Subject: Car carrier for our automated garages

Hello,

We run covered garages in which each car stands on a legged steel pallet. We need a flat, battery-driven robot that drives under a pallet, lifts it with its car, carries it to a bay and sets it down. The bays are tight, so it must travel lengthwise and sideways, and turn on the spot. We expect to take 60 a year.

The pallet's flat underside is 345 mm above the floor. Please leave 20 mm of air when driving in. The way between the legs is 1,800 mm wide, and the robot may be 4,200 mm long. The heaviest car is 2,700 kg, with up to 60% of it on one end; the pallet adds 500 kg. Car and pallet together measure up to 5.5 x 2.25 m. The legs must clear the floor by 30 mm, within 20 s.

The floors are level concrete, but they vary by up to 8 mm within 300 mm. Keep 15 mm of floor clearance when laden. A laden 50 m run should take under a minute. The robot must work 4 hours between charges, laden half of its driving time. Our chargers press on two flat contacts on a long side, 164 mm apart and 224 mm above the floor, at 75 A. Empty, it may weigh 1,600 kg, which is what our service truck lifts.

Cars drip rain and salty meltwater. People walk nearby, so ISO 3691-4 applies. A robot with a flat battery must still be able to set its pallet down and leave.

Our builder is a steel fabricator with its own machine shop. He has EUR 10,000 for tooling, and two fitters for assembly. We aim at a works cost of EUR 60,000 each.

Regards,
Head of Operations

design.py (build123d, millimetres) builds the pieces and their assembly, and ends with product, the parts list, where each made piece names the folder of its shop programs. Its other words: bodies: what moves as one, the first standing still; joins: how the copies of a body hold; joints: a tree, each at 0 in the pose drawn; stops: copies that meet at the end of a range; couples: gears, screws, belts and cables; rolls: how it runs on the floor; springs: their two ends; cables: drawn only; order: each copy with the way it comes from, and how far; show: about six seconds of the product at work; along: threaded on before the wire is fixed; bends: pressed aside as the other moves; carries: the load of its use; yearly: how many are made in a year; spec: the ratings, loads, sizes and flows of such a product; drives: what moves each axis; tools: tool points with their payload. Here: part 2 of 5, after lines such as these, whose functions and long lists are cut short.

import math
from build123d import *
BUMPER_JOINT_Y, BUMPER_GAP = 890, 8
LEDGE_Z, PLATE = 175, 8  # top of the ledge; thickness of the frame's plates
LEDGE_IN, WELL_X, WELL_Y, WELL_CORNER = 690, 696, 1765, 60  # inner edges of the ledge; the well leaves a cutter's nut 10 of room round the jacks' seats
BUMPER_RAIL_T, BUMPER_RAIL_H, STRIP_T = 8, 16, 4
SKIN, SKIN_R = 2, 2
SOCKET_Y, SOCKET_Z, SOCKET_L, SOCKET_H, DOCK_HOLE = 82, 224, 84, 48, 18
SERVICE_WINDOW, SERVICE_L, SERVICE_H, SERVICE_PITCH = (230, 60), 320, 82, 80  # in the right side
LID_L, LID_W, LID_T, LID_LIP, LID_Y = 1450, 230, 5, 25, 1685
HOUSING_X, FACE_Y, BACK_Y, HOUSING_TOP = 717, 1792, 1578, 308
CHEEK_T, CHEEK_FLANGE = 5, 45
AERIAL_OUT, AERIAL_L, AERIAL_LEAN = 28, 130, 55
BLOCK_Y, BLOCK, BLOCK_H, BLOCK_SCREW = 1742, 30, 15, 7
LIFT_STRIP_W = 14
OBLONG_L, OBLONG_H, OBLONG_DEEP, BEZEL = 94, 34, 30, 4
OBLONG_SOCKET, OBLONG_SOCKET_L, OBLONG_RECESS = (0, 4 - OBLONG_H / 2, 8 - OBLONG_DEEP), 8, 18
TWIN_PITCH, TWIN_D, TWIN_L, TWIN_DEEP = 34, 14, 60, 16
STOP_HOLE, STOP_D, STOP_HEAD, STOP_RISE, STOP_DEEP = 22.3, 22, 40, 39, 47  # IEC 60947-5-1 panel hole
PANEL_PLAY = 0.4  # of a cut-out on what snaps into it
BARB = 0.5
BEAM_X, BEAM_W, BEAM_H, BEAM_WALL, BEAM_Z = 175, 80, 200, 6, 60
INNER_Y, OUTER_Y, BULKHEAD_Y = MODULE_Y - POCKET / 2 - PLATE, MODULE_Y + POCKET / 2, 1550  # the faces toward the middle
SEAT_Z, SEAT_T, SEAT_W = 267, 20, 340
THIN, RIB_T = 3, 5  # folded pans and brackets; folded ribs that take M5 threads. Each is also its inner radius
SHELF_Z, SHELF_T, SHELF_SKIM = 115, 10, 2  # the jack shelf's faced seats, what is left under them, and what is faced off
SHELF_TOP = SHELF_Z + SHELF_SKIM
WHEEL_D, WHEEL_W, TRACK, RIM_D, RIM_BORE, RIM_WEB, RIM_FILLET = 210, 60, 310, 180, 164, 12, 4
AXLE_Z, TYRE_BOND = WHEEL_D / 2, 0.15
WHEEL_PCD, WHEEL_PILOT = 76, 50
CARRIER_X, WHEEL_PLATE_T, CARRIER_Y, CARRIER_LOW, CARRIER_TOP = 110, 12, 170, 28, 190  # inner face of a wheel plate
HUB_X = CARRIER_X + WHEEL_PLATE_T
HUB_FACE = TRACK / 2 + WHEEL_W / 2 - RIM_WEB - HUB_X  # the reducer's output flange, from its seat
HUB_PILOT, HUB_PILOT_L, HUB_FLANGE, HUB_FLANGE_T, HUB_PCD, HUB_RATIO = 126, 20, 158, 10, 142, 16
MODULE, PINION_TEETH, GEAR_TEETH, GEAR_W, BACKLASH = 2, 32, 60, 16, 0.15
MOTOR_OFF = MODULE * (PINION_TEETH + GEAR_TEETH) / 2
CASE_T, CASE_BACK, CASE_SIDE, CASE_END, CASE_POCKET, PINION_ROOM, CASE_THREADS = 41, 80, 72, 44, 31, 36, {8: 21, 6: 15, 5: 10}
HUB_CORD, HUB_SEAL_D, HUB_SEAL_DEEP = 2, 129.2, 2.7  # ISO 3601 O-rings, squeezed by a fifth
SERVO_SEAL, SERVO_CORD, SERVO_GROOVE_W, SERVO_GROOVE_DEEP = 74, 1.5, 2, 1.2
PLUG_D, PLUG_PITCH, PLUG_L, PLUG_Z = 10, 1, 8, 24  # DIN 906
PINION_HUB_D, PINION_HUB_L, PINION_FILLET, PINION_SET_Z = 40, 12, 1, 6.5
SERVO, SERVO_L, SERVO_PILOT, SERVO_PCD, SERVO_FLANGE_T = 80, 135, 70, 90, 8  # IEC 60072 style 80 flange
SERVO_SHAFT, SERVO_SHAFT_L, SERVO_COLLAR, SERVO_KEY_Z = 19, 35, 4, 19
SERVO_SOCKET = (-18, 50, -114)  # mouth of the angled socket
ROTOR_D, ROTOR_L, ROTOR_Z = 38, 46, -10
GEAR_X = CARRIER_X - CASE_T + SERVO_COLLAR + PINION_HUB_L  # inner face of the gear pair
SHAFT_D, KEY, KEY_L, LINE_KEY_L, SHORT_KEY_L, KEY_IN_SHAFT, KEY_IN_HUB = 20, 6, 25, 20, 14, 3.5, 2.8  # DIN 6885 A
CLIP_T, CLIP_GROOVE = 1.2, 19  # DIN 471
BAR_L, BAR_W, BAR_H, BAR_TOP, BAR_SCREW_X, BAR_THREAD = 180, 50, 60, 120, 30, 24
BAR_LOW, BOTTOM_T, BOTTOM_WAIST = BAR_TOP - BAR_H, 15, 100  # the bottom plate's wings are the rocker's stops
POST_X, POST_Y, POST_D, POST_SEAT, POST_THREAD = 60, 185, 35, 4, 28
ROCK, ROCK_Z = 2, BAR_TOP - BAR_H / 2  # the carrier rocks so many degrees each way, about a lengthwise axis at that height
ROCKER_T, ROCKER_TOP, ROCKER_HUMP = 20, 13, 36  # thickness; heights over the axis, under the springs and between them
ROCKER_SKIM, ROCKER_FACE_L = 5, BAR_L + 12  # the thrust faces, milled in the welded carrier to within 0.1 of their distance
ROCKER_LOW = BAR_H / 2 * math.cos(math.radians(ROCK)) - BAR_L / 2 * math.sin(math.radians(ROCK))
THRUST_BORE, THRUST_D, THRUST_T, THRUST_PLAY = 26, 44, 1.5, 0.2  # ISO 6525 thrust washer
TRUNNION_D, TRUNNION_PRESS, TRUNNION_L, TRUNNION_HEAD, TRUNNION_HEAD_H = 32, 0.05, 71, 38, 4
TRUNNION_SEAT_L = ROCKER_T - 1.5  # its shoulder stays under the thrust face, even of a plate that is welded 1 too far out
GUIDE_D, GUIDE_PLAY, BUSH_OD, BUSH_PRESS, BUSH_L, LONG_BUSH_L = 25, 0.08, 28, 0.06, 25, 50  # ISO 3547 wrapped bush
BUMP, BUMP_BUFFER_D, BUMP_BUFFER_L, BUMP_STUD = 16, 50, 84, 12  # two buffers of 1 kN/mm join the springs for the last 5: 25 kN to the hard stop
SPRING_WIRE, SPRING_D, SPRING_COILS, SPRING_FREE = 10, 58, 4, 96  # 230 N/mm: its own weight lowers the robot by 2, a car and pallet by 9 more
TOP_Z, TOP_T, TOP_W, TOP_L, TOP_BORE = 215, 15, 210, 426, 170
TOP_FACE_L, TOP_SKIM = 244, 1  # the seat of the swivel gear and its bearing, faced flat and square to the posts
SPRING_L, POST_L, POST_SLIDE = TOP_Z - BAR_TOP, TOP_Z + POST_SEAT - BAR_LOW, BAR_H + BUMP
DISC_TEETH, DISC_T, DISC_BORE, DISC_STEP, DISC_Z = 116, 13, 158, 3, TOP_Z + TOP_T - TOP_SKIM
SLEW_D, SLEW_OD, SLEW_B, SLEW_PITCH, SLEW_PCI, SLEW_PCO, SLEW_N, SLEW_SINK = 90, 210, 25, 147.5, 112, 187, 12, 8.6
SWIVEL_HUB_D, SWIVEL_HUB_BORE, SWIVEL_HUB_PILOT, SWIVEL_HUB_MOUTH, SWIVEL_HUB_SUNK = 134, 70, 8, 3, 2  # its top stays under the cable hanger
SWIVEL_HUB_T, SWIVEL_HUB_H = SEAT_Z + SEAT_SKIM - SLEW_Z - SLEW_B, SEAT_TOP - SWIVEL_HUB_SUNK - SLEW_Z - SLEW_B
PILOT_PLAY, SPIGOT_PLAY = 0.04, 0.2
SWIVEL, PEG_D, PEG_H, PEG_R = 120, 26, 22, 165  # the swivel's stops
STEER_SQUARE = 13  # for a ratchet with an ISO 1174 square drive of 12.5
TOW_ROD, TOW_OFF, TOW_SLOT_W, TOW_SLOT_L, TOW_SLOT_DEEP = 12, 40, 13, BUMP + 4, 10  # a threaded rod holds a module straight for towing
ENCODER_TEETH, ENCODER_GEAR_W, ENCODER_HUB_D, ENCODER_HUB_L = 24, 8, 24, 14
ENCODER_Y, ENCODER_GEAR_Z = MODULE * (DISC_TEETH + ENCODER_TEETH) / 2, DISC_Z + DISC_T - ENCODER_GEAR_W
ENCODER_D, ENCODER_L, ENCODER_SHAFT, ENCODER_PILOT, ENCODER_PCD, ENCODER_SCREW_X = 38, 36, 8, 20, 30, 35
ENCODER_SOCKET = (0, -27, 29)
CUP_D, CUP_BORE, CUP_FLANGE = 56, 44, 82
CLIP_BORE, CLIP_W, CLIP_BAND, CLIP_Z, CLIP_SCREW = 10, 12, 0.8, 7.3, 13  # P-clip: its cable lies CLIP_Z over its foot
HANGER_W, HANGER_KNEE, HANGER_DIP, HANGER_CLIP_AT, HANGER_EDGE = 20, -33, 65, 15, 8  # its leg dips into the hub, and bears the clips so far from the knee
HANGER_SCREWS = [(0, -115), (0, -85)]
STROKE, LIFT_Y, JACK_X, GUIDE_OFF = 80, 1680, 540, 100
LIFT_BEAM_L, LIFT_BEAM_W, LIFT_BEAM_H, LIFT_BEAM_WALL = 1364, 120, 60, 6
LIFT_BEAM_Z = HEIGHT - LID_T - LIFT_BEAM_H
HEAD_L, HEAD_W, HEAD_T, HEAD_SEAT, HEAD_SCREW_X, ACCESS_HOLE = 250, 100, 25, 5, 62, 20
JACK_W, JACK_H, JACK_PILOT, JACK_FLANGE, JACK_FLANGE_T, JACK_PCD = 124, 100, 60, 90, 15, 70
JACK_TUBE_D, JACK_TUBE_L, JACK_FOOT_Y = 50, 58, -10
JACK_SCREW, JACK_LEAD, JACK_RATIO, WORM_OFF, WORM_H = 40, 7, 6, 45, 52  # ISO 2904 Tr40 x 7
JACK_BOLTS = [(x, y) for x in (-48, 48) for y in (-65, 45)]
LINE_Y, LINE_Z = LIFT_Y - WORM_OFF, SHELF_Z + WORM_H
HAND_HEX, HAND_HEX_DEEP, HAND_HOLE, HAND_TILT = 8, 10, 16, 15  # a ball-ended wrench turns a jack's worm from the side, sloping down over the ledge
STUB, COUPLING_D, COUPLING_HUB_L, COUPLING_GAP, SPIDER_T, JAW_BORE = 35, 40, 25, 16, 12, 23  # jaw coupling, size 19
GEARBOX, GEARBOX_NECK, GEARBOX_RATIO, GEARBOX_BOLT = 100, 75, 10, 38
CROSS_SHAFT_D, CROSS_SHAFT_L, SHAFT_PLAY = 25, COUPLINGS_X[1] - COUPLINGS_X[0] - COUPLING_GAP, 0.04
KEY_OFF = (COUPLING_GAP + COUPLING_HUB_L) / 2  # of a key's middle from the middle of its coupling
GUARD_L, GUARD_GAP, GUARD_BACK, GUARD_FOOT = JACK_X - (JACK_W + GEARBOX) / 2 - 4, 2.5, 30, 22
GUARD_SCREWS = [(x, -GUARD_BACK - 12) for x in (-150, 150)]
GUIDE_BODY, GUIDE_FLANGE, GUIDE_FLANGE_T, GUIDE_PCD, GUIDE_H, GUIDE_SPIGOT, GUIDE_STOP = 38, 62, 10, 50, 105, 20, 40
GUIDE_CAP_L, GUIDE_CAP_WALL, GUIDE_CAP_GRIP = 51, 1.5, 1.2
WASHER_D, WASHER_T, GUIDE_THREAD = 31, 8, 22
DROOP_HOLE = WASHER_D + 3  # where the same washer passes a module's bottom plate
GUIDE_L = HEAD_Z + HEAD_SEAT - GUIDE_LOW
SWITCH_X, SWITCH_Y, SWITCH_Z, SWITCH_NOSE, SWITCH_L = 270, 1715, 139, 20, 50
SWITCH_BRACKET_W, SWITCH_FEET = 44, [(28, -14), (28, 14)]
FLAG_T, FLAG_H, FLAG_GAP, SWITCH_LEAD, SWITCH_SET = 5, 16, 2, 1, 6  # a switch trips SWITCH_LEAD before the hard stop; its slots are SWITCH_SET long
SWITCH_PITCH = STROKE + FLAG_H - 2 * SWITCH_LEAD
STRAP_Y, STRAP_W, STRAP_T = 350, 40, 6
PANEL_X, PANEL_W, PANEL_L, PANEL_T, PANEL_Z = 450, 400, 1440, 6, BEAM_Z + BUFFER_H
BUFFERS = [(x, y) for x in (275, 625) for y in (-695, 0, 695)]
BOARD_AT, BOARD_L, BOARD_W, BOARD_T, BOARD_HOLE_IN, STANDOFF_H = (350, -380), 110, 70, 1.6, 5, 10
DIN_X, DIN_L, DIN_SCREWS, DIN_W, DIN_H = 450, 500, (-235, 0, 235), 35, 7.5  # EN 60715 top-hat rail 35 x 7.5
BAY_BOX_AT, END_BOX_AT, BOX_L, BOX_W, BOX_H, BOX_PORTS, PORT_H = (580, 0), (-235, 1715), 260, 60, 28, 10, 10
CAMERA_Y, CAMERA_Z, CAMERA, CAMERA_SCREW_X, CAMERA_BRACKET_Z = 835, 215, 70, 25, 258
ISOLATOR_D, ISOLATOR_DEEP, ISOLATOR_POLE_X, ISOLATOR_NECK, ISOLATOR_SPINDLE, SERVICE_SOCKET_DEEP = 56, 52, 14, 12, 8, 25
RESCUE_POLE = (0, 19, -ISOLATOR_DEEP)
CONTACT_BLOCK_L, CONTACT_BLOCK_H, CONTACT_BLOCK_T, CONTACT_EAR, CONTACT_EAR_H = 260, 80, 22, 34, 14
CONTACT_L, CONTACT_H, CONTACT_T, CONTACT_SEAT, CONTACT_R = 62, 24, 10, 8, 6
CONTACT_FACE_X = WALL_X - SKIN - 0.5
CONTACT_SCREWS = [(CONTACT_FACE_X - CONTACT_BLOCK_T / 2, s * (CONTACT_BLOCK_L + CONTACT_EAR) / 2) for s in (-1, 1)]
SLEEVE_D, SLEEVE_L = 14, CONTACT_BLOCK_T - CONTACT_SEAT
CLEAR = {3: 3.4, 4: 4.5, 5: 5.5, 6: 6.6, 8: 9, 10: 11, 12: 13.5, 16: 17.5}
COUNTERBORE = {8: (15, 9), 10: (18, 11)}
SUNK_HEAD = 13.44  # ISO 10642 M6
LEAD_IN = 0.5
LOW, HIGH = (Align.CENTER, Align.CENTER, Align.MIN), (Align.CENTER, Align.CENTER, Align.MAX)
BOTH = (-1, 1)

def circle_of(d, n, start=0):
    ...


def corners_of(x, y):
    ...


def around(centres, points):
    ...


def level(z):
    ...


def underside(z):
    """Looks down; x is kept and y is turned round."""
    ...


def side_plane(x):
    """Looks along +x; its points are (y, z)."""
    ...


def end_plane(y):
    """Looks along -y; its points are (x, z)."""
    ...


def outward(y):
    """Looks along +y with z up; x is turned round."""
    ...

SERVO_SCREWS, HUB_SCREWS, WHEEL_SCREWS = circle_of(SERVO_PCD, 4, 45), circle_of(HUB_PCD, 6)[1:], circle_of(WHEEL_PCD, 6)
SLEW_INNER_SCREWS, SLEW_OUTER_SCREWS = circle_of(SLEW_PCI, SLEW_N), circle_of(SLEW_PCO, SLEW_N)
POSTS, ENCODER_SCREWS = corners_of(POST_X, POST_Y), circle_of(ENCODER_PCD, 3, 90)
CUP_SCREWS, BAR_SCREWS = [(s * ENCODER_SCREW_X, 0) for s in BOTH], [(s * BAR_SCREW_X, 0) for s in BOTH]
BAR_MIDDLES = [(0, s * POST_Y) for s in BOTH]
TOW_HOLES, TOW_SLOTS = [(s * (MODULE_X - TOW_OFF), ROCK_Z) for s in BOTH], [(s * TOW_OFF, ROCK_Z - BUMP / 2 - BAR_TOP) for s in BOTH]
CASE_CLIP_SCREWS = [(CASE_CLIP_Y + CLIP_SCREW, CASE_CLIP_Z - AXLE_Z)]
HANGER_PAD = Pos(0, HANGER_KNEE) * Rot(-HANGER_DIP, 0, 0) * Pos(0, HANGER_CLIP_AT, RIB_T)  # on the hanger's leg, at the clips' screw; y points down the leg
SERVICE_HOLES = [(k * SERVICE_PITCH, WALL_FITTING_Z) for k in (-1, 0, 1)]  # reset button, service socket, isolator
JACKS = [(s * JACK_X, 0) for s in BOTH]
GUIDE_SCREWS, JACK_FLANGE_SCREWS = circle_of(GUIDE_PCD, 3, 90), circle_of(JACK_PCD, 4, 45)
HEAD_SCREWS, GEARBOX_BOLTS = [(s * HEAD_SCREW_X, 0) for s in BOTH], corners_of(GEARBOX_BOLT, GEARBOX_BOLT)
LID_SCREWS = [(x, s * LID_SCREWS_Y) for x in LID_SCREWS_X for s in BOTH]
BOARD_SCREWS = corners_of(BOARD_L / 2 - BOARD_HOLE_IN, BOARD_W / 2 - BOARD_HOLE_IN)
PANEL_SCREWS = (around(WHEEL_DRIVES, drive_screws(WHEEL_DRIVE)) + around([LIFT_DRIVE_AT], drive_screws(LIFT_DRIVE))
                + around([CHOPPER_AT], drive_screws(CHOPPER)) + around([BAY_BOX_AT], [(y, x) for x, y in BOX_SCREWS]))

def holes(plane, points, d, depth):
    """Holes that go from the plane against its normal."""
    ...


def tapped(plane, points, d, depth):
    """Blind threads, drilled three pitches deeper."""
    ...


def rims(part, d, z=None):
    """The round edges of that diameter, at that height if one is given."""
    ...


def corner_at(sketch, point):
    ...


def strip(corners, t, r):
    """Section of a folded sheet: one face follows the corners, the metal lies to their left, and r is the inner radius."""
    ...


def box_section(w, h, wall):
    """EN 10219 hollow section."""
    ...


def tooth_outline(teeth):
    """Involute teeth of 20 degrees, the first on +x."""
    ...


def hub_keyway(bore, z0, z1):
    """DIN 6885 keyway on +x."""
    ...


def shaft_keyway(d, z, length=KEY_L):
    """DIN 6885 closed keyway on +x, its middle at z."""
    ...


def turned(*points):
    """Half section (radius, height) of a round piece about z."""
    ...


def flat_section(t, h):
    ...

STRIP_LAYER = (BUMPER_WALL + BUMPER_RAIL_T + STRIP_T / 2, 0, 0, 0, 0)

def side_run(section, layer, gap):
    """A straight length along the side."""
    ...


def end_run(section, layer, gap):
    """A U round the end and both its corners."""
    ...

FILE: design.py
def make_corner_block():
    """Ties a cheek to the ledge. Its face x = 0 lies on the cheek; turned over, it fits the other hand."""
    with BuildPart() as block:
        Box(BLOCK, BLOCK, BLOCK_H, align=(Align.MIN, Align.CENTER, Align.CENTER))
        holes(level(BLOCK_H / 2), [(BLOCK / 2 + 2, BLOCK_SCREW)], CLEAR[6], BLOCK_H)
        tapped(Plane((0, 0, 0), x_dir=(0, 1, 0), z_dir=(-1, 0, 0)), [(-BLOCK_SCREW, 0)], 5, 10)
    return block.part


# ---------------------------------------------------------------- Drive module
def make_wheel_plate():
    """Lies about the wheel's axis z, with y up."""
    rock = ROCK_Z - AXLE_Z
    right = [(70, CARRIER_LOW - AXLE_Z), (CARRIER_Y, rock - ROCKER_LOW - 8), (CARRIER_Y, rock + ROCKER_HUMP + 8), (70, CARRIER_TOP - AXLE_Z)]
    with BuildPart() as plate:
        with BuildSketch() as outline:
            Polygon(*right, *[(-x, y) for x, y in right[::-1]], align=None)
            fillet(outline.vertices(), 6)
        extrude(amount=WHEEL_PLATE_T)
        holes(level(WHEEL_PLATE_T), [(0, 0)], HUB_PILOT, WHEEL_PLATE_T)
        chamfer(rims(plate, HUB_PILOT, WHEEL_PLATE_T), LEAD_IN)
        holes(level(WHEEL_PLATE_T), HUB_SCREWS, CLEAR[8], WHEEL_PLATE_T)
    return plate.part


def make_rocker_plate():
    """Ties the wheel plates, about the rocking axis z, with y up. Its lower edge meets the bottom plate at the end of the rock."""
    right = [(CARRIER_X, -ROCKER_LOW), (CARRIER_X, ROCKER_TOP), (42, ROCKER_TOP), (15, ROCKER_HUMP)]
    with BuildPart() as plate:
        with BuildSketch() as outline:
            Polygon(*right, *[(-x, y) for x, y in right[::-1]], align=None)
            fillet([corner_at(outline, (s * x, y)) for x, y in right[2:] for s in BOTH], 20)
        extrude(amount=ROCKER_T + ROCKER_SKIM)
        with Locations((0, 0, ROCKER_T)):
            Box(ROCKER_FACE_L, 2 * ROCKER_HUMP, ROCKER_SKIM, align=LOW, mode=Mode.SUBTRACT)
        holes(level(ROCKER_T), [(0, 0)], TRUNNION_D, ROCKER_T)
        chamfer(rims(plate, TRUNNION_D, 0), LEAD_IN)
    return plate.part


def make_trunnion():
    """Pressed into a rocker plate from inside, up to its head at z = 0."""
    seat, journal = TRUNNION_D + TRUNNION_PRESS, GUIDE_D - GUIDE_PLAY
    with BuildPart() as pin:
        Cylinder(TRUNNION_HEAD / 2, TRUNNION_HEAD_H, align=HIGH)
        Cylinder(seat / 2, TRUNNION_SEAT_L, align=LOW)
        Cylinder(journal / 2, TRUNNION_L, align=LOW)
        chamfer(rims(pin, seat, TRUNNION_SEAT_L) + rims(pin, journal, TRUNNION_L), 2 * LEAD_IN)
    return pin.part


def make_spring_bar():
    """Slides on two posts, and bears a trunnion midway between them."""
    with BuildPart() as bar:
        Box(BAR_L, BAR_W, BAR_H, align=HIGH)
        holes(Plane.XY, [(s * POST_X, 0) for s in BOTH], BUSH_OD, BAR_H)
        holes(outward(BAR_W / 2), [(0, ROCK_Z - BAR_TOP)], BUSH_OD, BAR_W)
        chamfer([e for e in rims(bar, BUSH_OD) if e.arc_center.Z > -1 or e.arc_center.Y > 1], LEAD_IN)
        tapped(underside(-BAR_H), BAR_SCREWS, 12, BAR_THREAD)
        with BuildSketch(outward(BAR_W / 2)):
            with Locations(*TOW_SLOTS):
                SlotCenterToCenter(TOW_SLOT_L, TOW_SLOT_W, rotation=90)  # takes the tow rod's tip at any height of the suspension
        extrude(amount=-TOW_SLOT_DEEP, mode=Mode.SUBTRACT)
    return bar.part


def make_bottom_plate():
    """Ties the two spring bars into a cradle, and shields the motors. A dead module is steered by hand at the square hole on its axis."""
    top = level(BOTTOM_T)
    with BuildPart() as plate:
        with BuildSketch():
            RectangleRounded(BAR_L, 2 * POST_Y + BAR_W, 5)
            with Locations(*[(s * BAR_L / 2, 0) for s in BOTH]):
                RectangleRounded(BAR_L - BOTTOM_WAIST, 2 * (MOTOR_OFF + CASE_END + 2), 10, mode=Mode.SUBTRACT)  # for the gear cases
            RectangleRounded(STEER_SQUARE, STEER_SQUARE, 1, mode=Mode.SUBTRACT)
        extrude(amount=BOTTOM_T)
        holes(top, POSTS, DROOP_HOLE, BOTTOM_T)
        holes(top, around(BAR_MIDDLES, BAR_SCREWS), CLEAR[12], BOTTOM_T)
    return plate.part


def make_gear_case():
    """The motor bolts on at z = 0; the reducer's pilot shuts the other side. The gear dips in 35 ml of ISO VG 150 oil, filled from above."""
    end = MOTOR_OFF + CASE_END
    with BuildPart() as case:
        with BuildSketch() as outline:
            Polygon((-CASE_BACK, -CASE_SIDE), (50, -CASE_SIDE), (end, -CASE_END), (end, CASE_END), (50, CASE_SIDE), (-CASE_BACK, CASE_SIDE), align=None)
            fillet(outline.vertices().group_by(Axis.X)[0], 60)
            fillet([corner_at(outline, (50, s * CASE_SIDE)) for s in BOTH], 40)
            fillet([corner_at(outline, (end, s * CASE_END)) for s in BOTH], 10)
        extrude(amount=CASE_T)
        holes(level(CASE_T), [(0, 0)], HUB_PILOT, CASE_POCKET)
        holes(level(CASE_T), [(0, 0)], HUB_SEAL_D, HUB_SEAL_DEEP)
        holes(underside(0), [(MOTOR_OFF, 0)], SERVO_PILOT, PINION_ROOM)
        chamfer(rims(case, SERVO_PILOT, 0), LEAD_IN)
        with BuildSketch():
            with Locations((MOTOR_OFF, 0)):
                Circle(SERVO_SEAL / 2 + SERVO_GROOVE_W)
                Circle(SERVO_SEAL / 2, mode=Mode.SUBTRACT)
        extrude(amount=SERVO_GROOVE_DEEP, mode=Mode.SUBTRACT)
        for port in (end_plane(-CASE_SIDE), outward(CASE_SIDE)):  # drain and filler
            holes(port, [(0, PLUG_Z)], PLUG_D, CASE_SIDE / 2)
        tapped(level(CASE_T), HUB_SCREWS, 8, CASE_THREADS[8])
        tapped(underside(0), around([(MOTOR_OFF, 0)], SERVO_SCREWS), 6, CASE_THREADS[6])
        tapped(underside(0), [(x, -y) for x, y in CASE_CLIP_SCREWS], 5, CASE_THREADS[5])
    return case.part


def make_pinion():
    top = PINION_HUB_L + GEAR_W
    with BuildPart() as pinion:
        Cylinder(PINION_HUB_D / 2, PINION_HUB_L, align=LOW)
        extrude(level(PINION_HUB_L) * tooth_outline(PINION_TEETH), amount=GEAR_W, dir=(0, 0, 1))
        fillet(rims(pinion, PINION_HUB_D, PINION_HUB_L), PINION_FILLET)
        holes(level(top), [(0, 0)], SERVO_SHAFT, top)
        chamfer(rims(pinion, SERVO_SHAFT, 0), LEAD_IN)
        hub_keyway(SERVO_SHAFT, 0, top)
        holes(side_plane(PINION_HUB_D / 2), [(0, PINION_SET_Z)], 5, PINION_HUB_D / 2)
    return pinion.part


def make_gear():
    with BuildPart() as gear:
        extrude(tooth_outline(GEAR_TEETH), amount=GEAR_W, dir=(0, 0, 1))
        holes(level(GEAR_W), [(0, 0)], SHAFT_D, GEAR_W)
        chamfer(rims(gear, SHAFT_D, GEAR_W), LEAD_IN)
        hub_keyway(SHAFT_D, 0, GEAR_W)
    return gear.part


def make_wheel_rim():
    """A cup that goes over the hub reducer; z = 0 is its open side."""
    web_z = WHEEL_W - RIM_WEB
    with BuildPart() as rim:
        revolve(turned((RIM_BORE / 2, 0), (RIM_D / 2, 0), (RIM_D / 2, WHEEL_W), (WHEEL_PILOT / 2, WHEEL_W), (WHEEL_PILOT / 2, web_z), (RIM_BORE / 2, web_z)), Axis.Z)
        fillet(rims(rim, RIM_BORE, web_z), RIM_FILLET)
        chamfer(rims(rim, RIM_D) + rims(rim, WHEEL_PILOT, web_z), 2 * LEAD_IN)
        holes(level(WHEEL_W), WHEEL_SCREWS, CLEAR[10], RIM_WEB)
    return rim.part


def make_post():
    """Hangs from the top plate. Its shoulder is the bump stop; a washer under z = 0 is the droop stop."""
    d, root = GUIDE_D - GUIDE_PLAY, POST_D - PILOT_PLAY
    with BuildPart() as post:
        Cylinder(d / 2, POST_SLIDE, align=LOW)
        with Locations((0, 0, POST_SLIDE)):
            Cylinder(root / 2, POST_L - POST_SLIDE, align=LOW)
        chamfer(rims(post, d, 0), 2 * LEAD_IN)
        chamfer(rims(post, root, POST_L), LEAD_IN)
        tapped(level(POST_L), [(0, 0)], 16, POST_THREAD)
        tapped(underside(0), [(0, 0)], 10, GUIDE_THREAD)
    return post.part


def make_spring():
    with BuildPart() as spring:
        Cylinder(SPRING_D / 2, SPRING_L, align=LOW)
        holes(level(SPRING_L), [(0, 0)], SPRING_D - 2 * SPRING_WIRE, SPRING_L)
    return spring.part


def make_top_plate():
    top = level(TOP_T)
    with BuildPart() as plate:
        with BuildSketch():
            RectangleRounded(TOP_W, TOP_L, 30)
        extrude(amount=TOP_T)
        with Locations(top):
            Box(TOP_W, TOP_FACE_L, TOP_SKIM, align=HIGH, mode=Mode.SUBTRACT)
        holes(top, [(0, 0)], TOP_BORE, TOP_T)
        holes(top, SLEW_OUTER_SCREWS + BAR_MIDDLES, 8, TOP_T)
        holes(top, [(0, -PEG_R)], 10, TOP_T)
        holes(top, POSTS, CLEAR[16], TOP_T)
        holes(underside(0), POSTS, POST_D, POST_SEAT)
        chamfer(rims(plate, POST_D, 0) + rims(plate, TOP_BORE, TOP_T - TOP_SKIM), LEAD_IN)
    return plate.part


def make_swivel_gear():
    """Centres the swivel bearing's outer ring on the top plate, and turns the encoder."""
    spigot = TOP_BORE - SPIGOT_PLAY
    with BuildPart() as gear:
        extrude(tooth_outline(DISC_TEETH), amount=DISC_T, dir=(0, 0, 1))
        Cylinder(spigot / 2, DISC_STEP, align=HIGH)
        holes(level(DISC_T), [(0, 0)], DISC_BORE, DISC_T + DISC_STEP)
        holes(level(DISC_T), [(0, 0)], SLEW_OD, DISC_STEP)
        chamfer(rims(gear, spigot, -DISC_STEP) + rims(gear, SLEW_OD, DISC_T), LEAD_IN)
        holes(level(DISC_T), SLEW_OUTER_SCREWS, CLEAR[8], DISC_T)
    return gear.part


def make_swivel_hub():
    """Centres the bearing's inner ring in the drive seat, and lines the cables' way. z = 0 lies on the ring."""
    pilot, top = SLEW_D - PILOT_PLAY, SWIVEL_HUB_H
    with BuildPart() as hub:
        Cylinder(SWIVEL_HUB_D / 2, SWIVEL_HUB_T, align=LOW)
        with Locations((0, 0, -SWIVEL_HUB_PILOT)):
            Cylinder(pilot / 2, top + SWIVEL_HUB_PILOT, align=LOW)
        holes(level(top), [(0, 0)], SWIVEL_HUB_BORE, top + SWIVEL_HUB_PILOT)
        chamfer(rims(hub, pilot, top) + rims(hub, pilot, -SWIVEL_HUB_PILOT), 2 * LEAD_IN)
        chamfer(rims(hub, SWIVEL_HUB_BORE), SWIVEL_HUB_MOUTH)
        holes(level(SWIVEL_HUB_T), SLEW_INNER_SCREWS, CLEAR[8], SWIVEL_HUB_T)
    return hub.part


def make_cable_hanger():
    """Lies on the drive seat at z = 0, and holds the motor cables near the swivel's axis, clear of the hub."""
    leg, dip = HANGER_CLIP_AT + HANGER_EDGE, math.radians(HANGER_DIP)
    corners = [(HANGER_SCREWS[0][1] - HANGER_EDGE, 0), (HANGER_KNEE, 0), (HANGER_KNEE + leg * math.cos(dip), -leg * math.sin(dip))]
    with BuildPart() as hanger:
        extrude(Plane.YZ * strip(corners, RIB_T, RIB_T), amount=HANGER_W / 2, both=True)
        holes(level(RIB_T), HANGER_SCREWS, CLEAR[5], RIB_T)
        holes(Plane(HANGER_PAD), [(0, 0)], 5, RIB_T)
    return hanger.part


def make_swivel_stop():
    """Stands on z = 0. One on the top plate swings between two under the drive seat."""
    with BuildPart() as peg:
        Cylinder(PEG_D / 2, PEG_H, align=LOW)
        chamfer(rims(peg, PEG_D, PEG_H), LEAD_IN)
        holes(level(PEG_H), [(0, 0)], CLEAR[10], PEG_H)
        holes(level(PEG_H), [(0, 0)], *COUNTERBORE[10])
    return peg.part


def make_encoder_pinion():
    top = ENCODER_GEAR_W + ENCODER_HUB_L
    with BuildPart() as pinion:
        extrude(tooth_outline(ENCODER_TEETH), amount=ENCODER_GEAR_W, dir=(0, 0, 1))
        Cylinder(ENCODER_HUB_D / 2, top, align=LOW)
        holes(level(top), [(0, 0)], ENCODER_SHAFT, top)
        chamfer(rims(pinion, ENCODER_SHAFT, top), LEAD_IN)
        holes(side_plane(ENCODER_HUB_D / 2), [(0, top - ENCODER_HUB_L / 2)], 4, ENCODER_HUB_D / 2)
    return pinion.part


def make_encoder_cup():
    """Drops into its bore in the drive seat from above, which fixes the gears' centres. The encoder stands on z = 0."""
    d, top = CUP_D - PILOT_PLAY, SEAT_T + THIN
    with BuildPart() as cup:
        revolve(turned((ENCODER_PILOT / 2, -THIN), (d / 2, -THIN), (d / 2, SEAT_T), (CUP_FLANGE / 2, SEAT_T), (CUP_FLANGE / 2, top),
                       (CUP_BORE / 2, top), (CUP_BORE / 2, 0), (ENCODER_PILOT / 2, 0)), Axis.Z)
        chamfer(rims(cup, d, -THIN) + rims(cup, ENCODER_PILOT, 0), LEAD_IN)
        holes(Plane.XY, ENCODER_SCREWS, CLEAR[3], THIN)
        holes(level(top), CUP_SCREWS, CLEAR[5], THIN)
    return cup.part


# ---------------------------------------------------------------- Lift
def make_lift_plate():
    """The black lid of an end housing, on which the pallet rests. z = 0 is its top."""
    with BuildPart() as lid:
        section = strip([(LID_W / 2, -LID_LIP), (LID_W / 2, 0), (-LID_W / 2, 0), (-LID_W / 2, -LID_LIP)], LID_T, LID_T)
        extrude(Plane.YZ * section, amount=LID_L / 2, both=True)
        with Locations(*around([(0, LIFT_Y - LID_Y)], LID_SCREWS)):
            CounterSinkHole(CLEAR[6] / 2, SUNK_HEAD / 2, depth=LID_T, counter_sink_angle=90)
    return lid.part


def make_lift_beam():
    top, floor = level(LIFT_BEAM_H / 2), level(LIFT_BEAM_WALL - LIFT_BEAM_H / 2)
    with BuildPart() as beam:
        extrude(Plane.YZ * box_section(LIFT_BEAM_W, LIFT_BEAM_H, LIFT_BEAM_WALL), amount=LIFT_BEAM_L / 2, both=True)
        holes(top, LID_SCREWS, 6, LIFT_BEAM_WALL)
        holes(top, around(JACKS, HEAD_SCREWS), ACCESS_HOLE, LIFT_BEAM_WALL)
        holes(floor, around(JACKS, HEAD_SCREWS), CLEAR[10], LIFT_BEAM_WALL)
    return beam.part


def make_switch_flag():
    """Hangs from the lift beam; its tab's lower edge reaches the lower switch when down, its upper edge the upper one when up."""
    low = SWITCH_Z - SWITCH_LEAD - LIFT_BEAM_Z
    high = low + FLAG_H
    with BuildPart() as flag:
        with BuildSketch(Plane.YZ) as outline:
            Polygon((-50, 0), (-50, low), (15, low), (15, high), (-25, high), (-25, 0), align=None)
            fillet(corner_at(outline, (-25, high)), 5)
        extrude(amount=FLAG_T, dir=(-1, 0, 0))
    return flag.part

def make_jack_head():
    top, guides = level(HEAD_T), [(s * GUIDE_OFF, 0) for s in BOTH]
    with BuildPart() as head:
        Box(HEAD_L, HEAD_W, HEAD_T, align=LOW)
        holes(underside(0), [(0, 0), *guides], GUIDE_D, HEAD_SEAT)
        chamfer(rims(head, GUIDE_D, 0), LEAD_IN)
        for d, points in ((10, guides), (8, JACK_FLANGE_SCREWS)):
            holes(top, points, CLEAR[d], HEAD_T)
            holes(top, points, *COUNTERBORE[d])
        holes(top, HEAD_SCREWS, 10, HEAD_T)
    return head.part


def make_guide_shaft():
    d = GUIDE_D - GUIDE_PLAY
    with BuildPart() as shaft:
        Cylinder(d / 2, GUIDE_L, align=LOW)
        chamfer(rims(shaft, d), 2 * LEAD_IN)
        tapped(level(GUIDE_L), [(0, 0)], 10, GUIDE_THREAD)
        tapped(underside(0), [(0, 0)], 10, GUIDE_THREAD)
    return shaft.part


def make_guide_housing():
    """Stands on the shelf at z = 0. The floor of the recess underneath is the lift's upper stop."""
    spigot = GUIDE_BODY - PILOT_PLAY
    with BuildPart() as housing:
        Cylinder(GUIDE_FLANGE / 2, GUIDE_FLANGE_T, align=LOW)
        Cylinder(GUIDE_BODY / 2, GUIDE_H, align=LOW)
        Cylinder(spigot / 2, GUIDE_SPIGOT, align=HIGH)
        holes(level(GUIDE_H), [(0, 0)], BUSH_OD, GUIDE_H + GUIDE_SPIGOT)
        holes(underside(-GUIDE_SPIGOT), [(0, 0)], WASHER_D + 1, GUIDE_SPIGOT + GUIDE_STOP)
        chamfer(rims(housing, BUSH_OD, GUIDE_H) + rims(housing, spigot, -GUIDE_SPIGOT), LEAD_IN)
        holes(level(GUIDE_FLANGE_T), GUIDE_SCREWS, CLEAR[6], GUIDE_FLANGE_T)
    return housing.part


def make_stop_washer():
    with BuildPart() as washer:
        Cylinder(WASHER_D / 2, WASHER_T, align=HIGH)
        holes(Plane.XY, [(0, 0)], CLEAR[10] - 0.5, WASHER_T)
    return washer.part


def make_cross_shaft():
    d = SHAFT_D - SHAFT_PLAY
    with BuildPart() as shaft:
        Cylinder(d / 2, CROSS_SHAFT_L)
        Cylinder(CROSS_SHAFT_D / 2, CROSS_SHAFT_L - 2 * COUPLING_HUB_L)
        chamfer([e for s in BOTH for e in rims(shaft, d, s * CROSS_SHAFT_L / 2)], 2 * LEAD_IN)
        for s in BOTH:
            shaft_keyway(SHAFT_D, s * (CROSS_SHAFT_L - COUPLING_HUB_L) / 2, LINE_KEY_L)
    return shaft.part


def make_shaft_guard():
    """Covers a cross shaft and its couplings, which the raised lift plate lays open. It stands on the shelf, under the shaft's middle."""
    out = COUPLING_D / 2 + GUARD_GAP + SKIN
    top = LINE_Z - SHELF_TOP + out
    with BuildPart() as guard:
        section = strip([(out, GUIDE_FLANGE_T - SHELF_SKIM + 3), (out, top), (-GUARD_BACK, top), (-GUARD_BACK, SKIN), (-GUARD_BACK - GUARD_FOOT, SKIN)], SKIN, SKIN_R)
        extrude(Plane.YZ * section, amount=GUARD_L / 2, both=True)
        holes(level(SKIN), GUARD_SCREWS, CLEAR[5] + 0.5, SKIN)
    return guard.part


def make_switch_bracket():
    low = SWITCH_Z - SHELF_TOP
    with BuildPart() as bracket:
        section = strip([(0, low + SWITCH_PITCH + 16), (0, 0), (SWITCH_FEET[0][0] + 14, 0)], THIN, THIN)
        extrude(Plane.XZ * section, amount=SWITCH_BRACKET_W / 2, both=True)
        with BuildSketch(Plane.YZ):
            with Locations((0, low), (0, low + SWITCH_PITCH)):
                SlotCenterToCenter(SWITCH_SET, 12.5, rotation=90)  # set where the switches trip
        extrude(amount=THIN, mode=Mode.SUBTRACT)
        with BuildSketch():
            with Locations(*SWITCH_FEET):
                SlotCenterToCenter(SWITCH_SET, CLEAR[6])  # set their gap to the flag
        extrude(amount=THIN, mode=Mode.SUBTRACT)
    return bracket.part


# ---------------------------------------------------------------- Electrics
def make_control_plate():
    """Carries a bay's gear, and spreads the drives' heat."""
    top = level(PANEL_T)
    with BuildPart() as plate:
        with BuildSketch():
            with Locations((PANEL_X, 0)):
                RectangleRounded(PANEL_W, PANEL_L, 10)
        extrude(amount=PANEL_T)
        holes(top, BUFFERS, CLEAR[6], PANEL_T)
        holes(top, PANEL_SCREWS + [(DIN_X, y) for y in DIN_SCREWS], 4, PANEL_T)
        holes(top, around([BOARD_AT], BOARD_SCREWS), 3, PANEL_T)
    return plate.part


def make_battery_strap():
    with BuildPart() as strap:
        with BuildSketch():
            RectangleRounded(2 * BEAM_X + STRAP_W, STRAP_W, 6)
        extrude(amount=STRAP_T)
        holes(level(STRAP_T), [(s * BEAM_X, 0) for s in BOTH], CLEAR[6] + 1, STRAP_T)
    return strap.part


def make_camera_bracket():
    """Its back lies on the cross plate at y = 0; the camera hangs under z = 0."""
    reach, rise = INNER_Y - CAMERA_Y, CAMERA_BRACKET_Z - CAMERA_Z
    with BuildPart() as bracket:
        extrude(Plane.YZ * strip([(-reach - 20, 0), (0, 0), (0, rise + 18)], THIN, THIN), amount=CAMERA / 2 + 5, both=True)
        holes(level(THIN), [(s * CAMERA_SCREW_X, -reach) for s in BOTH], CLEAR[5], THIN)
        with BuildSketch(Plane.XZ):
            with Locations(*[(s * CAMERA_SCREW_X, rise) for s in BOTH]):
                SlotCenterToCenter(10, CLEAR[6], rotation=90)  # sets the camera's height
        extrude(amount=THIN, mode=Mode.SUBTRACT)
    return bracket.part


def make_service_panel():
    """Stands on the ledge behind the right cover's window, so that the cover comes off without its cables. Its face lies on x = 0."""
    with BuildPart() as panel:
        extrude(Plane.XZ * strip([(LEDGE_IN - CONTACT_FACE_X, 0), (0, 0), (0, SERVICE_H)], SKIN, SKIN_R), amount=SERVICE_L / 2, both=True)
        holes(side_plane(0), [(y, z - LEDGE_Z) for y, z in SERVICE_HOLES], STOP_HOLE, SKIN)
        holes(level(SKIN), [(x - CONTACT_FACE_X, y) for x, y in CONTACT_SCREWS], CLEAR[6], SKIN)
    return panel.part


def make_contact_block():
    """Carries the charging contacts behind the sockets: z = 0 is its front, y is up from the sockets' middle."""
    foot, half = LEDGE_Z - SOCKET_Z, CONTACT_BLOCK_L / 2
    contacts = [(s * SOCKET_Y, 0) for s in BOTH]
    right = [(half + CONTACT_EAR, foot), (half + CONTACT_EAR, foot + CONTACT_EAR_H), (half, foot + CONTACT_EAR_H), (half, foot + CONTACT_BLOCK_H)]
    with BuildPart() as block:
        with BuildSketch() as outline:
            Polygon(*right, *[(-x, y) for x, y in right[::-1]], align=None)
            fillet([corner_at(outline, (s * half, foot + CONTACT_EAR_H)) for s in BOTH], 6.5)
        extrude(amount=-CONTACT_BLOCK_T)
        with BuildSketch():
            with Locations(*contacts):
                RectangleRounded(CONTACT_L + PANEL_PLAY, CONTACT_H + PANEL_PLAY, CONTACT_R)
        extrude(amount=-CONTACT_SEAT, mode=Mode.SUBTRACT)
        holes(Plane.XY, contacts, SLEEVE_D + 0.5, CONTACT_BLOCK_T)
        holes(Plane.XY, [(0, 0)], 12, CONTACT_BLOCK_T)
        holes(end_plane(foot), [(y, -CONTACT_BLOCK_T / 2) for _, y in CONTACT_SCREWS], CLEAR[6], CONTACT_EAR_H)
    return block.part


def make_charge_contact():
    with BuildPart() as contact:
        with BuildSketch():
            RectangleRounded(CONTACT_L, CONTACT_H, CONTACT_R)
        extrude(amount=CONTACT_T)
        holes(level(CONTACT_T), [(0, 0)], 8, CONTACT_T)
    return contact.part


def make_contact_sleeve():
    """Carries the charging current through the block, and takes the screw's clamping force."""
    with BuildPart() as sleeve:
        Cylinder(SLEEVE_D / 2, SLEEVE_L, align=HIGH)
        holes(Plane.XY, [(0, 0)], CLEAR[8] - 0.5, SLEEVE_L)
    return sleeve.part


def make_supply_board():
    """Splits the 24 V rail into five fused outlets, each with its lamp. It is varnished against damp."""
    with BuildPart() as board:
        Box(BOARD_L, BOARD_W, BOARD_T, align=LOW)
        holes(level(BOARD_T), BOARD_SCREWS, 3.2, BOARD_T)
    return board.part


# ---------------------------------------------------------------- Bought units of the drive module
def make_servo_case():
    """750 W servo with brake and encoder. Its flange lies on z = 0 and its shaft points to +z."""
    x, y, z = SERVO_SOCKET
    with BuildPart() as case:
        with BuildSketch():
            RectangleRounded(SERVO, SERVO, 3)
        extrude(amount=-SERVO_FLANGE_T)
        with BuildSketch() as stator:
            Rectangle(SERVO, SERVO)
            with Locations(*corners_of(SERVO / 2, SERVO / 2)):
                RectangleRounded(31, 31, 6, mode=Mode.SUBTRACT)  # room for the screws
        extrude(amount=-SERVO_L + 30)
        Cylinder(SERVO / 2 - 3, SERVO_L, align=HIGH)  # brake and encoder cap
        Cylinder(SERVO_PILOT / 2, 3, align=LOW)
        with Locations((0, y - 7, z)):
            Box(20, 32, 20)
        with Locations(Location((x, y, z), (0, 90, 0))):
            Cylinder(8, -x, align=LOW)
        holes(level(3), [(0, 0)], 25.4, 20)
        holes(level(ROTOR_Z + 0.1), [(0, 0)], ROTOR_D + 0.4, ROTOR_L + 0.2)
        holes(Plane.XY, SERVO_SCREWS, CLEAR[6], SERVO_FLANGE_T)
    return case.part


def make_servo_rotor():
    with BuildPart() as rotor:
        Cylinder(SERVO_SHAFT / 2, SERVO_SHAFT_L, align=LOW)
        chamfer(rims(rotor, SERVO_SHAFT, SERVO_SHAFT_L), LEAD_IN)
        with Locations((0, 0, SERVO_COLLAR)):
            Cylinder(12.5, 20, align=HIGH)
        with Locations((0, 0, ROTOR_Z)):
            Cylinder(ROTOR_D / 2, ROTOR_L, align=HIGH)
        shaft_keyway(SERVO_SHAFT, SERVO_KEY_Z)
    return rotor.part


def make_hub_case():
    """Planetary wheel hub. Its flange lies on z = 0."""
    with BuildPart() as case:
        revolve(turned((14.2, -HUB_PILOT_L), (HUB_PILOT / 2, -HUB_PILOT_L), (HUB_PILOT / 2, 0), (HUB_FLANGE / 2, 0), (HUB_FLANGE / 2, HUB_FLANGE_T),
                       (60, HUB_FLANGE_T), (60, HUB_FACE - 5), (50.2, HUB_FACE - 5), (50.2, 20), (14.2, 20)), Axis.Z)
        chamfer(rims(case, HUB_PILOT, -HUB_PILOT_L), 2 * LEAD_IN)
        holes(level(HUB_FLANGE_T), HUB_SCREWS, CLEAR[8], HUB_FLANGE_T)
    return case.part


def make_hub_input():
    gear_z = GEAR_X - HUB_X
    with BuildPart() as shaft:
        revolve(turned((0, gear_z - 4), (SHAFT_D / 2, gear_z - 4), (SHAFT_D / 2, gear_z - 1.3), (CLIP_GROOVE / 2, gear_z - 1.3), (CLIP_GROOVE / 2, gear_z),
                       (SHAFT_D / 2, gear_z), (SHAFT_D / 2, gear_z + GEAR_W), (14, gear_z + GEAR_W), (14, 20), (0, 20)), Axis.Z)
        shaft_keyway(SHAFT_D, gear_z + GEAR_W / 2, SHORT_KEY_L)
    return shaft.part


def make_hub_output():
    with BuildPart() as flange:
        revolve(turned((0, 20.2), (50, 20.2), (50, HUB_FACE), (WHEEL_PILOT / 2, HUB_FACE), (WHEEL_PILOT / 2, HUB_FACE + 8), (0, HUB_FACE + 8)), Axis.Z)
        holes(level(HUB_FACE), WHEEL_SCREWS, 10, 18)
    return flange.part


def make_tyre():
    with BuildPart() as tyre:
        Cylinder(WHEEL_D / 2, WHEEL_W, align=LOW)
        fillet(rims(tyre, WHEEL_D), 4)
        holes(level(WHEEL_W), [(0, 0)], RIM_D + 2 * TYRE_BOND, WHEEL_W)
    return tyre.part


def make_slew_outer_ring():
    p, h, c = SLEW_PITCH / 2 + 0.25, 7, SLEW_B / 2
    with BuildPart() as ring:
        revolve(turned((p, 0), (SLEW_OD / 2, 0), (SLEW_OD / 2, SLEW_B), (p, SLEW_B), (p, c + h), (p + h, c), (p, c - h)), Axis.Z)
        chamfer(rims(ring, SLEW_OD), 1)
        holes(level(SLEW_B), SLEW_OUTER_SCREWS, CLEAR[8], SLEW_B)
        holes(level(SLEW_B), SLEW_OUTER_SCREWS, 14, SLEW_SINK)
    return ring.part


def make_slew_inner_ring():
    p, h, c = SLEW_PITCH / 2, 7, SLEW_B / 2
    with BuildPart() as ring:
        revolve(turned((SLEW_D / 2, 0), (p - 0.25, 0), (p - 0.25, c - h), (p, c - h), (p + h, c), (p, c + h), (p - 0.25, c + h), (p - 0.25, SLEW_B), (SLEW_D / 2, SLEW_B)), Axis.Z)
        chamfer(rims(ring, SLEW_D), 1)
        holes(level(SLEW_B), SLEW_INNER_SCREWS, 8, SLEW_B)
    return ring.part


def make_encoder_case():
    with BuildPart() as case:
        Cylinder(ENCODER_D / 2, ENCODER_L, align=LOW)
        Cylinder(ENCODER_PILOT / 2, 8, align=HIGH)
        with Locations(Location(ENCODER_SOCKET, (90, 0, 0))):
            Cylinder(5, 12, align=HIGH)
        holes(underside(-8), [(0, 0)], ENCODER_SHAFT + 0.2, 25)
        holes(underside(0), [(x, -y) for x, y in ENCODER_SCREWS], 3, 8)
    return case.part


def make_encoder_shaft():
    low = ENCODER_GEAR_Z - SEAT_Z
    with BuildPart() as shaft:
        with Locations((0, 0, low)):
            Cylinder(ENCODER_SHAFT / 2, 16 - low, align=LOW)
            with Locations((ENCODER_SHAFT / 2, 0, 0)):
                Box(1, ENCODER_SHAFT, ENCODER_GEAR_W + ENCODER_HUB_L - 1, align=LOW, mode=Mode.SUBTRACT)  # flat for the set screw
    return shaft.part


def make_bush(length):
    with BuildPart() as bush:
        Cylinder((BUSH_OD + BUSH_PRESS) / 2, length, align=LOW)
        chamfer(rims(bush, BUSH_OD + BUSH_PRESS), 0.4)
        holes(level(length), [(0, 0)], GUIDE_D, length)
    return bush.part


def make_thrust_washer():
    with BuildPart() as washer:
        Cylinder(THRUST_D / 2, THRUST_T, align=LOW)
        holes(level(THRUST_T), [(0, 0)], THRUST_BORE, THRUST_T)
    return washer.part


def make_bump_buffer():
    """Hangs under z = 0 by its stud."""
    with BuildPart() as buffer:
        Cylinder(BUMP_BUFFER_D / 2, BUMP_BUFFER_L, align=HIGH)
        fillet(rims(buffer, BUMP_BUFFER_D, -BUMP_BUFFER_L), 3)
        Cylinder(4, BUMP_STUD, align=LOW)
    return buffer.part


def make_o_ring(bore, cord):
    with BuildPart() as ring:
        Torus((bore + cord) / 2, cord / 2)
    return ring.part


def make_oil_plug():
    with BuildPart() as plug:
        Cylinder(PLUG_D / 2, PLUG_L, align=HIGH)
        chamfer(rims(plug, PLUG_D), 0.6)
        with BuildSketch():
            RegularPolygon(2.5, 6, major_radius=False)
        extrude(amount=-4, mode=Mode.SUBTRACT)
    return plug.part


def make_cable_clip():
    """Closed, with its lining: the cable runs along y, and the screw stands on +x."""
    with BuildPart() as clip:
        with BuildSketch(Plane.XZ):
            Rectangle(CLIP_SCREW + CLIP_W / 2, 2 * CLIP_BAND, align=Align.MIN)
            with Locations((0, CLIP_Z)):
                Circle(CLIP_Z)
                Circle(CLIP_BORE / 2, mode=Mode.SUBTRACT)
        extrude(amount=CLIP_W / 2, both=True)
        holes(level(2 * CLIP_BAND), [(CLIP_SCREW, 0)], 5.3, 2 * CLIP_BAND)
    return clip.part


def make_key(length):
    with BuildPart() as key:
        with BuildSketch():
            SlotOverall(length, KEY)
        extrude(amount=KEY)
        chamfer(key.faces().sort_by(Axis.Z)[0].edges() + key.faces().sort_by(Axis.Z)[-1].edges(), 0.3)
    return key.part


def make_circlip():
    with BuildPart() as clip:
        with BuildSketch():
            Circle(CLIP_GROOVE / 2 + 2.6)
            with Locations((0, -CLIP_GROOVE / 2 - 1)):
                Rectangle(11.6, 6)
            Circle(CLIP_GROOVE / 2, mode=Mode.SUBTRACT)
            Rectangle(3.6, CLIP_GROOVE, align=(Align.CENTER, Align.MAX), mode=Mode.SUBTRACT)
        extrude(amount=CLIP_T)
    return clip.part


# ---------------------------------------------------------------- Bought units of the lift
def make_jack_case():
    """Worm screw jack, standing on z = 0 about its screw, which draws back into a closed tube."""
    with BuildPart() as case:
        with BuildSketch():
            with Locations((0, JACK_FOOT_Y)):
                RectangleRounded(JACK_W, 140, 10)
        extrude(amount=20)
        Cylinder(58, JACK_H - 12, align=LOW)
        Cylinder(36, JACK_H, align=LOW)
        Cylinder(JACK_PILOT / 2, 6, align=HIGH)
        Cylinder(JACK_TUBE_D / 2, JACK_TUBE_L, align=HIGH)
        with Locations(Location((0, -WORM_OFF, WORM_H), (0, 90, 0))):
            Cylinder(33, JACK_W)
            Cylinder(12.7, JACK_W, mode=Mode.SUBTRACT)
        holes(level(JACK_H), [(0, 0)], JACK_SCREW + 0.6, JACK_H + JACK_TUBE_L - 2)
        holes(level(WORM_H + 25.2), [(0, 0)], 64.8, 50.4)  # room of the worm wheel
        holes(underside(0), [(x, -y) for x, y in JACK_BOLTS], 10, 17)
    return case.part


def make_jack_wheel():
    """The bronze worm wheel, which is the screw's nut."""
    with BuildPart() as wheel:
        Cylinder(32.2, 50)
        holes(level(25), [(0, 0)], JACK_SCREW + 0.2, 50)
    return wheel.part


def line_shaft(width, ends):
    """The shaft through a jack or gearbox of that width, with a keyed stub at these ends."""
    with BuildPart() as shaft:
        Cylinder(12.5, width + 2)
        for s in ends:
            Cylinder(SHAFT_D / 2, width / 2 + STUB, align=LOW if s > 0 else HIGH)
            chamfer(rims(shaft, SHAFT_D, s * (width / 2 + STUB)), LEAD_IN)
            shaft_keyway(SHAFT_D, s * (width / 2 + STUB - COUPLING_HUB_L / 2), LINE_KEY_L)
    return shaft.part


def make_jack_worm():
    """Its outer end has a hexagon socket, by which the shaft line is turned by hand."""
    with BuildPart() as worm:
        add(line_shaft(JACK_W, [-1]))
        with BuildSketch(level(JACK_W / 2 + 1)):
            RegularPolygon(HAND_HEX / 2, 6, major_radius=False)
        extrude(amount=-HAND_HEX_DEEP, mode=Mode.SUBTRACT)
    return worm.part


def make_jack_screw():
    """z = 0 is the underside of its flange, which rests on the case when down."""
    with BuildPart() as screw:
        Cylinder(JACK_SCREW / 2, JACK_H - WORM_H + 25 + STROKE, align=HIGH)
        Cylinder(JACK_FLANGE / 2, JACK_FLANGE_T, align=LOW)
        Cylinder((GUIDE_D - PILOT_PLAY) / 2, JACK_FLANGE_T + HEAD_SEAT - 1, align=LOW)
        holes(level(JACK_FLANGE_T), JACK_FLANGE_SCREWS, 8, JACK_FLANGE_T)
    return screw.part


def make_gearbox_case():
    """Right-angle gearbox about its output axis x; the motor bolts on toward -y."""
    flange = end_plane(-GEARBOX_NECK)
    with BuildPart() as case:
        Box(GEARBOX, GEARBOX, 2 * WORM_H)
        fillet(case.edges().filter_by(Axis.Z), 5)
        Box(SERVO, GEARBOX_NECK, SERVO, align=(Align.CENTER, Align.MAX, Align.CENTER))
        holes(side_plane(GEARBOX / 2), [(0, 0)], 25.4, GEARBOX)
        holes(flange, [(0, 0)], SERVO_PILOT, 4)
        holes(flange, [(0, 0)], 36.4, GEARBOX_NECK - 12)
        holes(flange, SERVO_SCREWS, 6, 16)
        holes(underside(-WORM_H), GEARBOX_BOLTS, 8, 18)
    return case.part


def make_gearbox_input():
    """The hollow shaft that takes the servo's; z = 0 at the motor flange."""
    with BuildPart() as shaft:
        with Locations((0, 0, SERVO_COLLAR + 0.5)):
            Cylinder(18, GEARBOX_NECK - 13 - SERVO_COLLAR - 0.5, align=LOW)
        holes(underside(0), [(0, 0)], SERVO_SHAFT, SERVO_SHAFT_L + 2)
        hub_keyway(SERVO_SHAFT, 0, SERVO_SHAFT_L + 2)
    return shaft.part


def make_gearbox_output():
    return line_shaft(GEARBOX, BOTH)


def jaws(count):
    """Sectors of 30 degrees round a coupling, the first at 30 degrees."""
    half = COUPLING_D * math.tan(math.radians(15))
    with BuildSketch() as sectors:
        with PolarLocations(0, count, start_angle=30):
            Polygon((0, 0), (COUPLING_D, -half), (COUPLING_D, half), align=None)
        Circle(COUPLING_D / 2, mode=Mode.INTERSECT)
        Circle(JAW_BORE / 2, mode=Mode.SUBTRACT)
    return sectors.sketch


def make_coupling():
    """One hub of a jaw coupling whose middle lies on z = 0."""
    face = COUPLING_GAP / 2
    with BuildPart() as hub:
        with Locations((0, 0, face)):
            Cylinder(COUPLING_D / 2, COUPLING_HUB_L, align=LOW)
        extrude(level(face) * jaws(3), amount=face + SPIDER_T / 2, dir=(0, 0, -1))
        holes(level(face + COUPLING_HUB_L), [(0, 0)], SHAFT_D, COUPLING_HUB_L)
        chamfer(rims(hub, SHAFT_D, face + COUPLING_HUB_L), LEAD_IN)
        hub_keyway(SHAFT_D, face, face + COUPLING_HUB_L)
        holes(side_plane(COUPLING_D / 2), [(0, KEY_OFF)], 6, COUPLING_D / 2)
    return hub.part


def make_coupling_spider():
    with BuildPart() as spider:
        Cylinder(COUPLING_D / 2 - 0.5, SPIDER_T)
        holes(level(SPIDER_T / 2), [(0, 0)], JAW_BORE - 5, SPIDER_T)
        extrude(level(-SPIDER_T / 2) * jaws(6), amount=SPIDER_T, dir=(0, 0, 1), mode=Mode.SUBTRACT)
    return spider.part


def make_guide_cap():
    """Stretched over a guide housing's spigot, it keeps the floor's dirt off the shaft. z = 0 is its mouth."""
    with BuildPart() as cap:
        Cylinder(GUIDE_BODY / 2 + GUIDE_CAP_WALL, GUIDE_CAP_L + GUIDE_CAP_WALL, align=HIGH)
        holes(Plane.XY, [(0, 0)], GUIDE_BODY - GUIDE_CAP_GRIP, GUIDE_CAP_L)
        holes(level(-GUIDE_CAP_L), [(0, 0)], 2, GUIDE_CAP_WALL)  # breather
    return cap.part


def make_hand_drive_plug():
    """Shuts the hand wrench's hole in a cheek, whose outside is z = 0."""
    with BuildPart() as plug:
        Cylinder(HAND_HOLE / 2 + 3, 2, align=LOW)
        Cylinder(HAND_HOLE / 2 + 0.15, CHEEK_T, align=HIGH)
    return plug.part


def make_barrel_sensor():
    """M12 x 1 sensor that looks along +z; z = 0 is the face of its collar."""
    with BuildPart() as sensor:
        with Locations((0, 0, SWITCH_NOSE + THIN)):
            Cylinder(6, SWITCH_L, align=HIGH)
        with BuildSketch():
            RegularPolygon(8.5, 6, major_radius=False)
        extrude(amount=-4)
    return sensor.part


# ---------------------------------------------------------------- Bought fittings; z = 0 is the outside of the wall
def barbs(length):
    """Two catches behind the wall, at the ends of a body of that length."""
    x = length / 2
    with BuildSketch(Plane.XZ) as catches:
        for s in BOTH:
            Polygon(*[(s * (x - 1), -SKIN), (s * (x - 1), -SKIN - 6), (s * x, -SKIN - 6), (s * (x + PANEL_PLAY / 2 + BARB), -SKIN)][::s], align=None)
    extrude(catches.sketch, amount=4, both=True)


def make_oblong_sensor():
    """Snaps in from outside. Its socket lies in a recess of its back, inside the outline that passes the cut-out."""
    with BuildPart() as sensor:
        with BuildSketch():
            RectangleRounded(OBLONG_L + 2 * BEZEL, OBLONG_H + 2 * BEZEL, 12 + BEZEL)
        extrude(amount=2)
        with BuildSketch():
            RectangleRounded(OBLONG_L, OBLONG_H, 12)
        extrude(amount=-OBLONG_DEEP)
        barbs(OBLONG_L)
        with BuildSketch(level(2)):
            RectangleRounded(OBLONG_L - 6, OBLONG_H - 4, 10)
        extrude(amount=-6, mode=Mode.SUBTRACT)
        with Locations(Location(OBLONG_SOCKET, (90, 0, 0))):
            Box(OBLONG_RECESS, OBLONG_RECESS, 2 * OBLONG_SOCKET_L, mode=Mode.SUBTRACT)
            Cylinder(5, OBLONG_SOCKET_L, align=HIGH)
    return sensor.part


def make_oblong_window():
    with BuildPart() as window:
        with BuildSketch(level(-4)):
            RectangleRounded(58, 20, 4)
        extrude(amount=3)
    return window.part


def make_twin_sensor():
    """Ultrasonic sender and receiver, pushed through the wall from behind."""
    r, lip = TWIN_D / 2, TWIN_D / 2 + PANEL_PLAY / 2 + BARB
    with BuildPart() as sensor:
        with Locations((0, 0, -SKIN)):
            Box(TWIN_L, 24, TWIN_DEEP, align=HIGH)
        with Locations(*[(s * TWIN_PITCH / 2, 0) for s in BOTH]):
            Cylinder(r, SKIN, align=HIGH)
            Cone(lip, r - 0.2, 2, align=LOW)
        holes(level(2), [(s * TWIN_PITCH / 2, 0) for s in BOTH], TWIN_D - 3, 3)
    return sensor.part


def make_stop_body():
    with BuildPart() as body:
        Cylinder(14.75, 11, align=LOW)
        fillet(rims(body, 29.5, 11), 1.2)
        Cylinder(STOP_D / 2, 13, align=HIGH)
        holes(level(11), [(0, 0)], 18.3, 6)
    return body.part


def make_stop_head():
    with BuildPart() as head:
        with Locations((0, 0, STOP_RISE)):
            Cylinder(STOP_HEAD / 2, 19, align=HIGH)
            fillet(rims(head, STOP_HEAD, STOP_RISE), 9.5)
            fillet(rims(head, STOP_HEAD, STOP_RISE - 19), 1.5)
            Cylinder(9, STOP_RISE - 10.2, align=HIGH)
    return head.part


def make_stop_nut():
    with BuildPart() as nut:
        with Locations((0, 0, -SKIN)):
            Cylinder(14.5, 6, align=HIGH)
        holes(level(-SKIN), circle_of(29, 12), 2.9, 6)
        holes(level(-SKIN), [(0, 0)], STOP_D, 6)
    return nut.part


def make_stop_contacts():
    with BuildPart() as contacts:
        with Locations((0, 0, -13)):
            Box(29.5, 29.5, 6, align=HIGH)
        with Locations((0, 0, -19)), GridLocations(10, 0, 2, 1):
            Box(9.7, 38, STOP_DEEP - 19, align=HIGH)
    return contacts.part


def make_reset_head():
    with BuildPart() as head:
        with Locations((0, 0, 5)):
            Cylinder(9, 7, align=LOW)
        fillet(rims(head, 18, 12), 1)
    return head.part


def make_isolator():
    """Comes through the panel from behind; its keyed sockets for battery, load and rescue feed face the bay."""
    with BuildPart() as body:
        with Locations((0, 0, -SKIN)):
            Cylinder(ISOLATOR_D / 2, ISOLATOR_DEEP - SKIN - PORT_H, align=HIGH)
            Cylinder(STOP_D / 2, SKIN + ISOLATOR_NECK, align=LOW)
        Box(ISOLATOR_SPINDLE, ISOLATOR_SPINDLE, ISOLATOR_NECK + 10, align=LOW)
        with Locations(*[(s * ISOLATOR_POLE_X, 0, -ISOLATOR_DEEP) for s in BOTH]):
            Cylinder(12, PORT_H, align=LOW)
        with Locations(RESCUE_POLE):
            Cylinder(6, PORT_H, align=LOW)
    return body.part


def make_isolator_knob():
    """Is pushed on the square spindle."""
    with BuildPart() as knob:
        with Locations((0, 0, ISOLATOR_NECK)):
            Cylinder(22, 6, align=LOW)
            Box(12, 40, 22, align=LOW)
            Box(ISOLATOR_SPINDLE - 0.06, ISOLATOR_SPINDLE - 0.06, 11, align=LOW, mode=Mode.SUBTRACT)
        holes(side_plane(6), [(10, ISOLATOR_NECK + 14)], 7, 12)  # for a padlock
    return knob.part


def make_service_socket():
    """With its cap on."""
    with BuildPart() as socket:
        Cylinder(14, 20, align=LOW)
        chamfer(rims(socket, 28, 20), 1.5)
        Cylinder(STOP_D / 2, SERVICE_SOCKET_DEEP, align=HIGH)
    return socket.part


def make_aerial():
    with BuildPart() as aerial:
        Cylinder(4, 12, align=HIGH)
        Cylinder(7, AERIAL_OUT, align=LOW)
        with Locations((0, 0, AERIAL_OUT)):
            Sphere(8.5)
        with Locations(Plane((0, 0, AERIAL_OUT), z_dir=(-math.sin(math.radians(AERIAL_LEAN)), -math.cos(math.radians(AERIAL_LEAN)), 0))):
            Cone(6, 4.5, AERIAL_L, align=LOW)
    return aerial.part


def make_side_strip():
    return side_run(flat_section(STRIP_T, BUMPER_RAIL_H - 2), STRIP_LAYER, BUMPER_GAP)


def make_end_strip():
    return end_run(flat_section(STRIP_T, BUMPER_RAIL_H - 2), STRIP_LAYER, BUMPER_GAP)


def make_lift_strip():
    """A safety edge all round the top of an end housing: a finger that the lift plate presses on it stops the lift within 1 mm."""
    length, width = 2 * HOUSING_X, FACE_Y - BACK_Y
    with BuildPart() as edge:
        with BuildSketch():
            Rectangle(length, width)
            Rectangle(length - 2 * LIFT_STRIP_W, width - 2 * LIFT_STRIP_W, mode=Mode.SUBTRACT)
        extrude(amount=STRIP_T)
    return edge.part
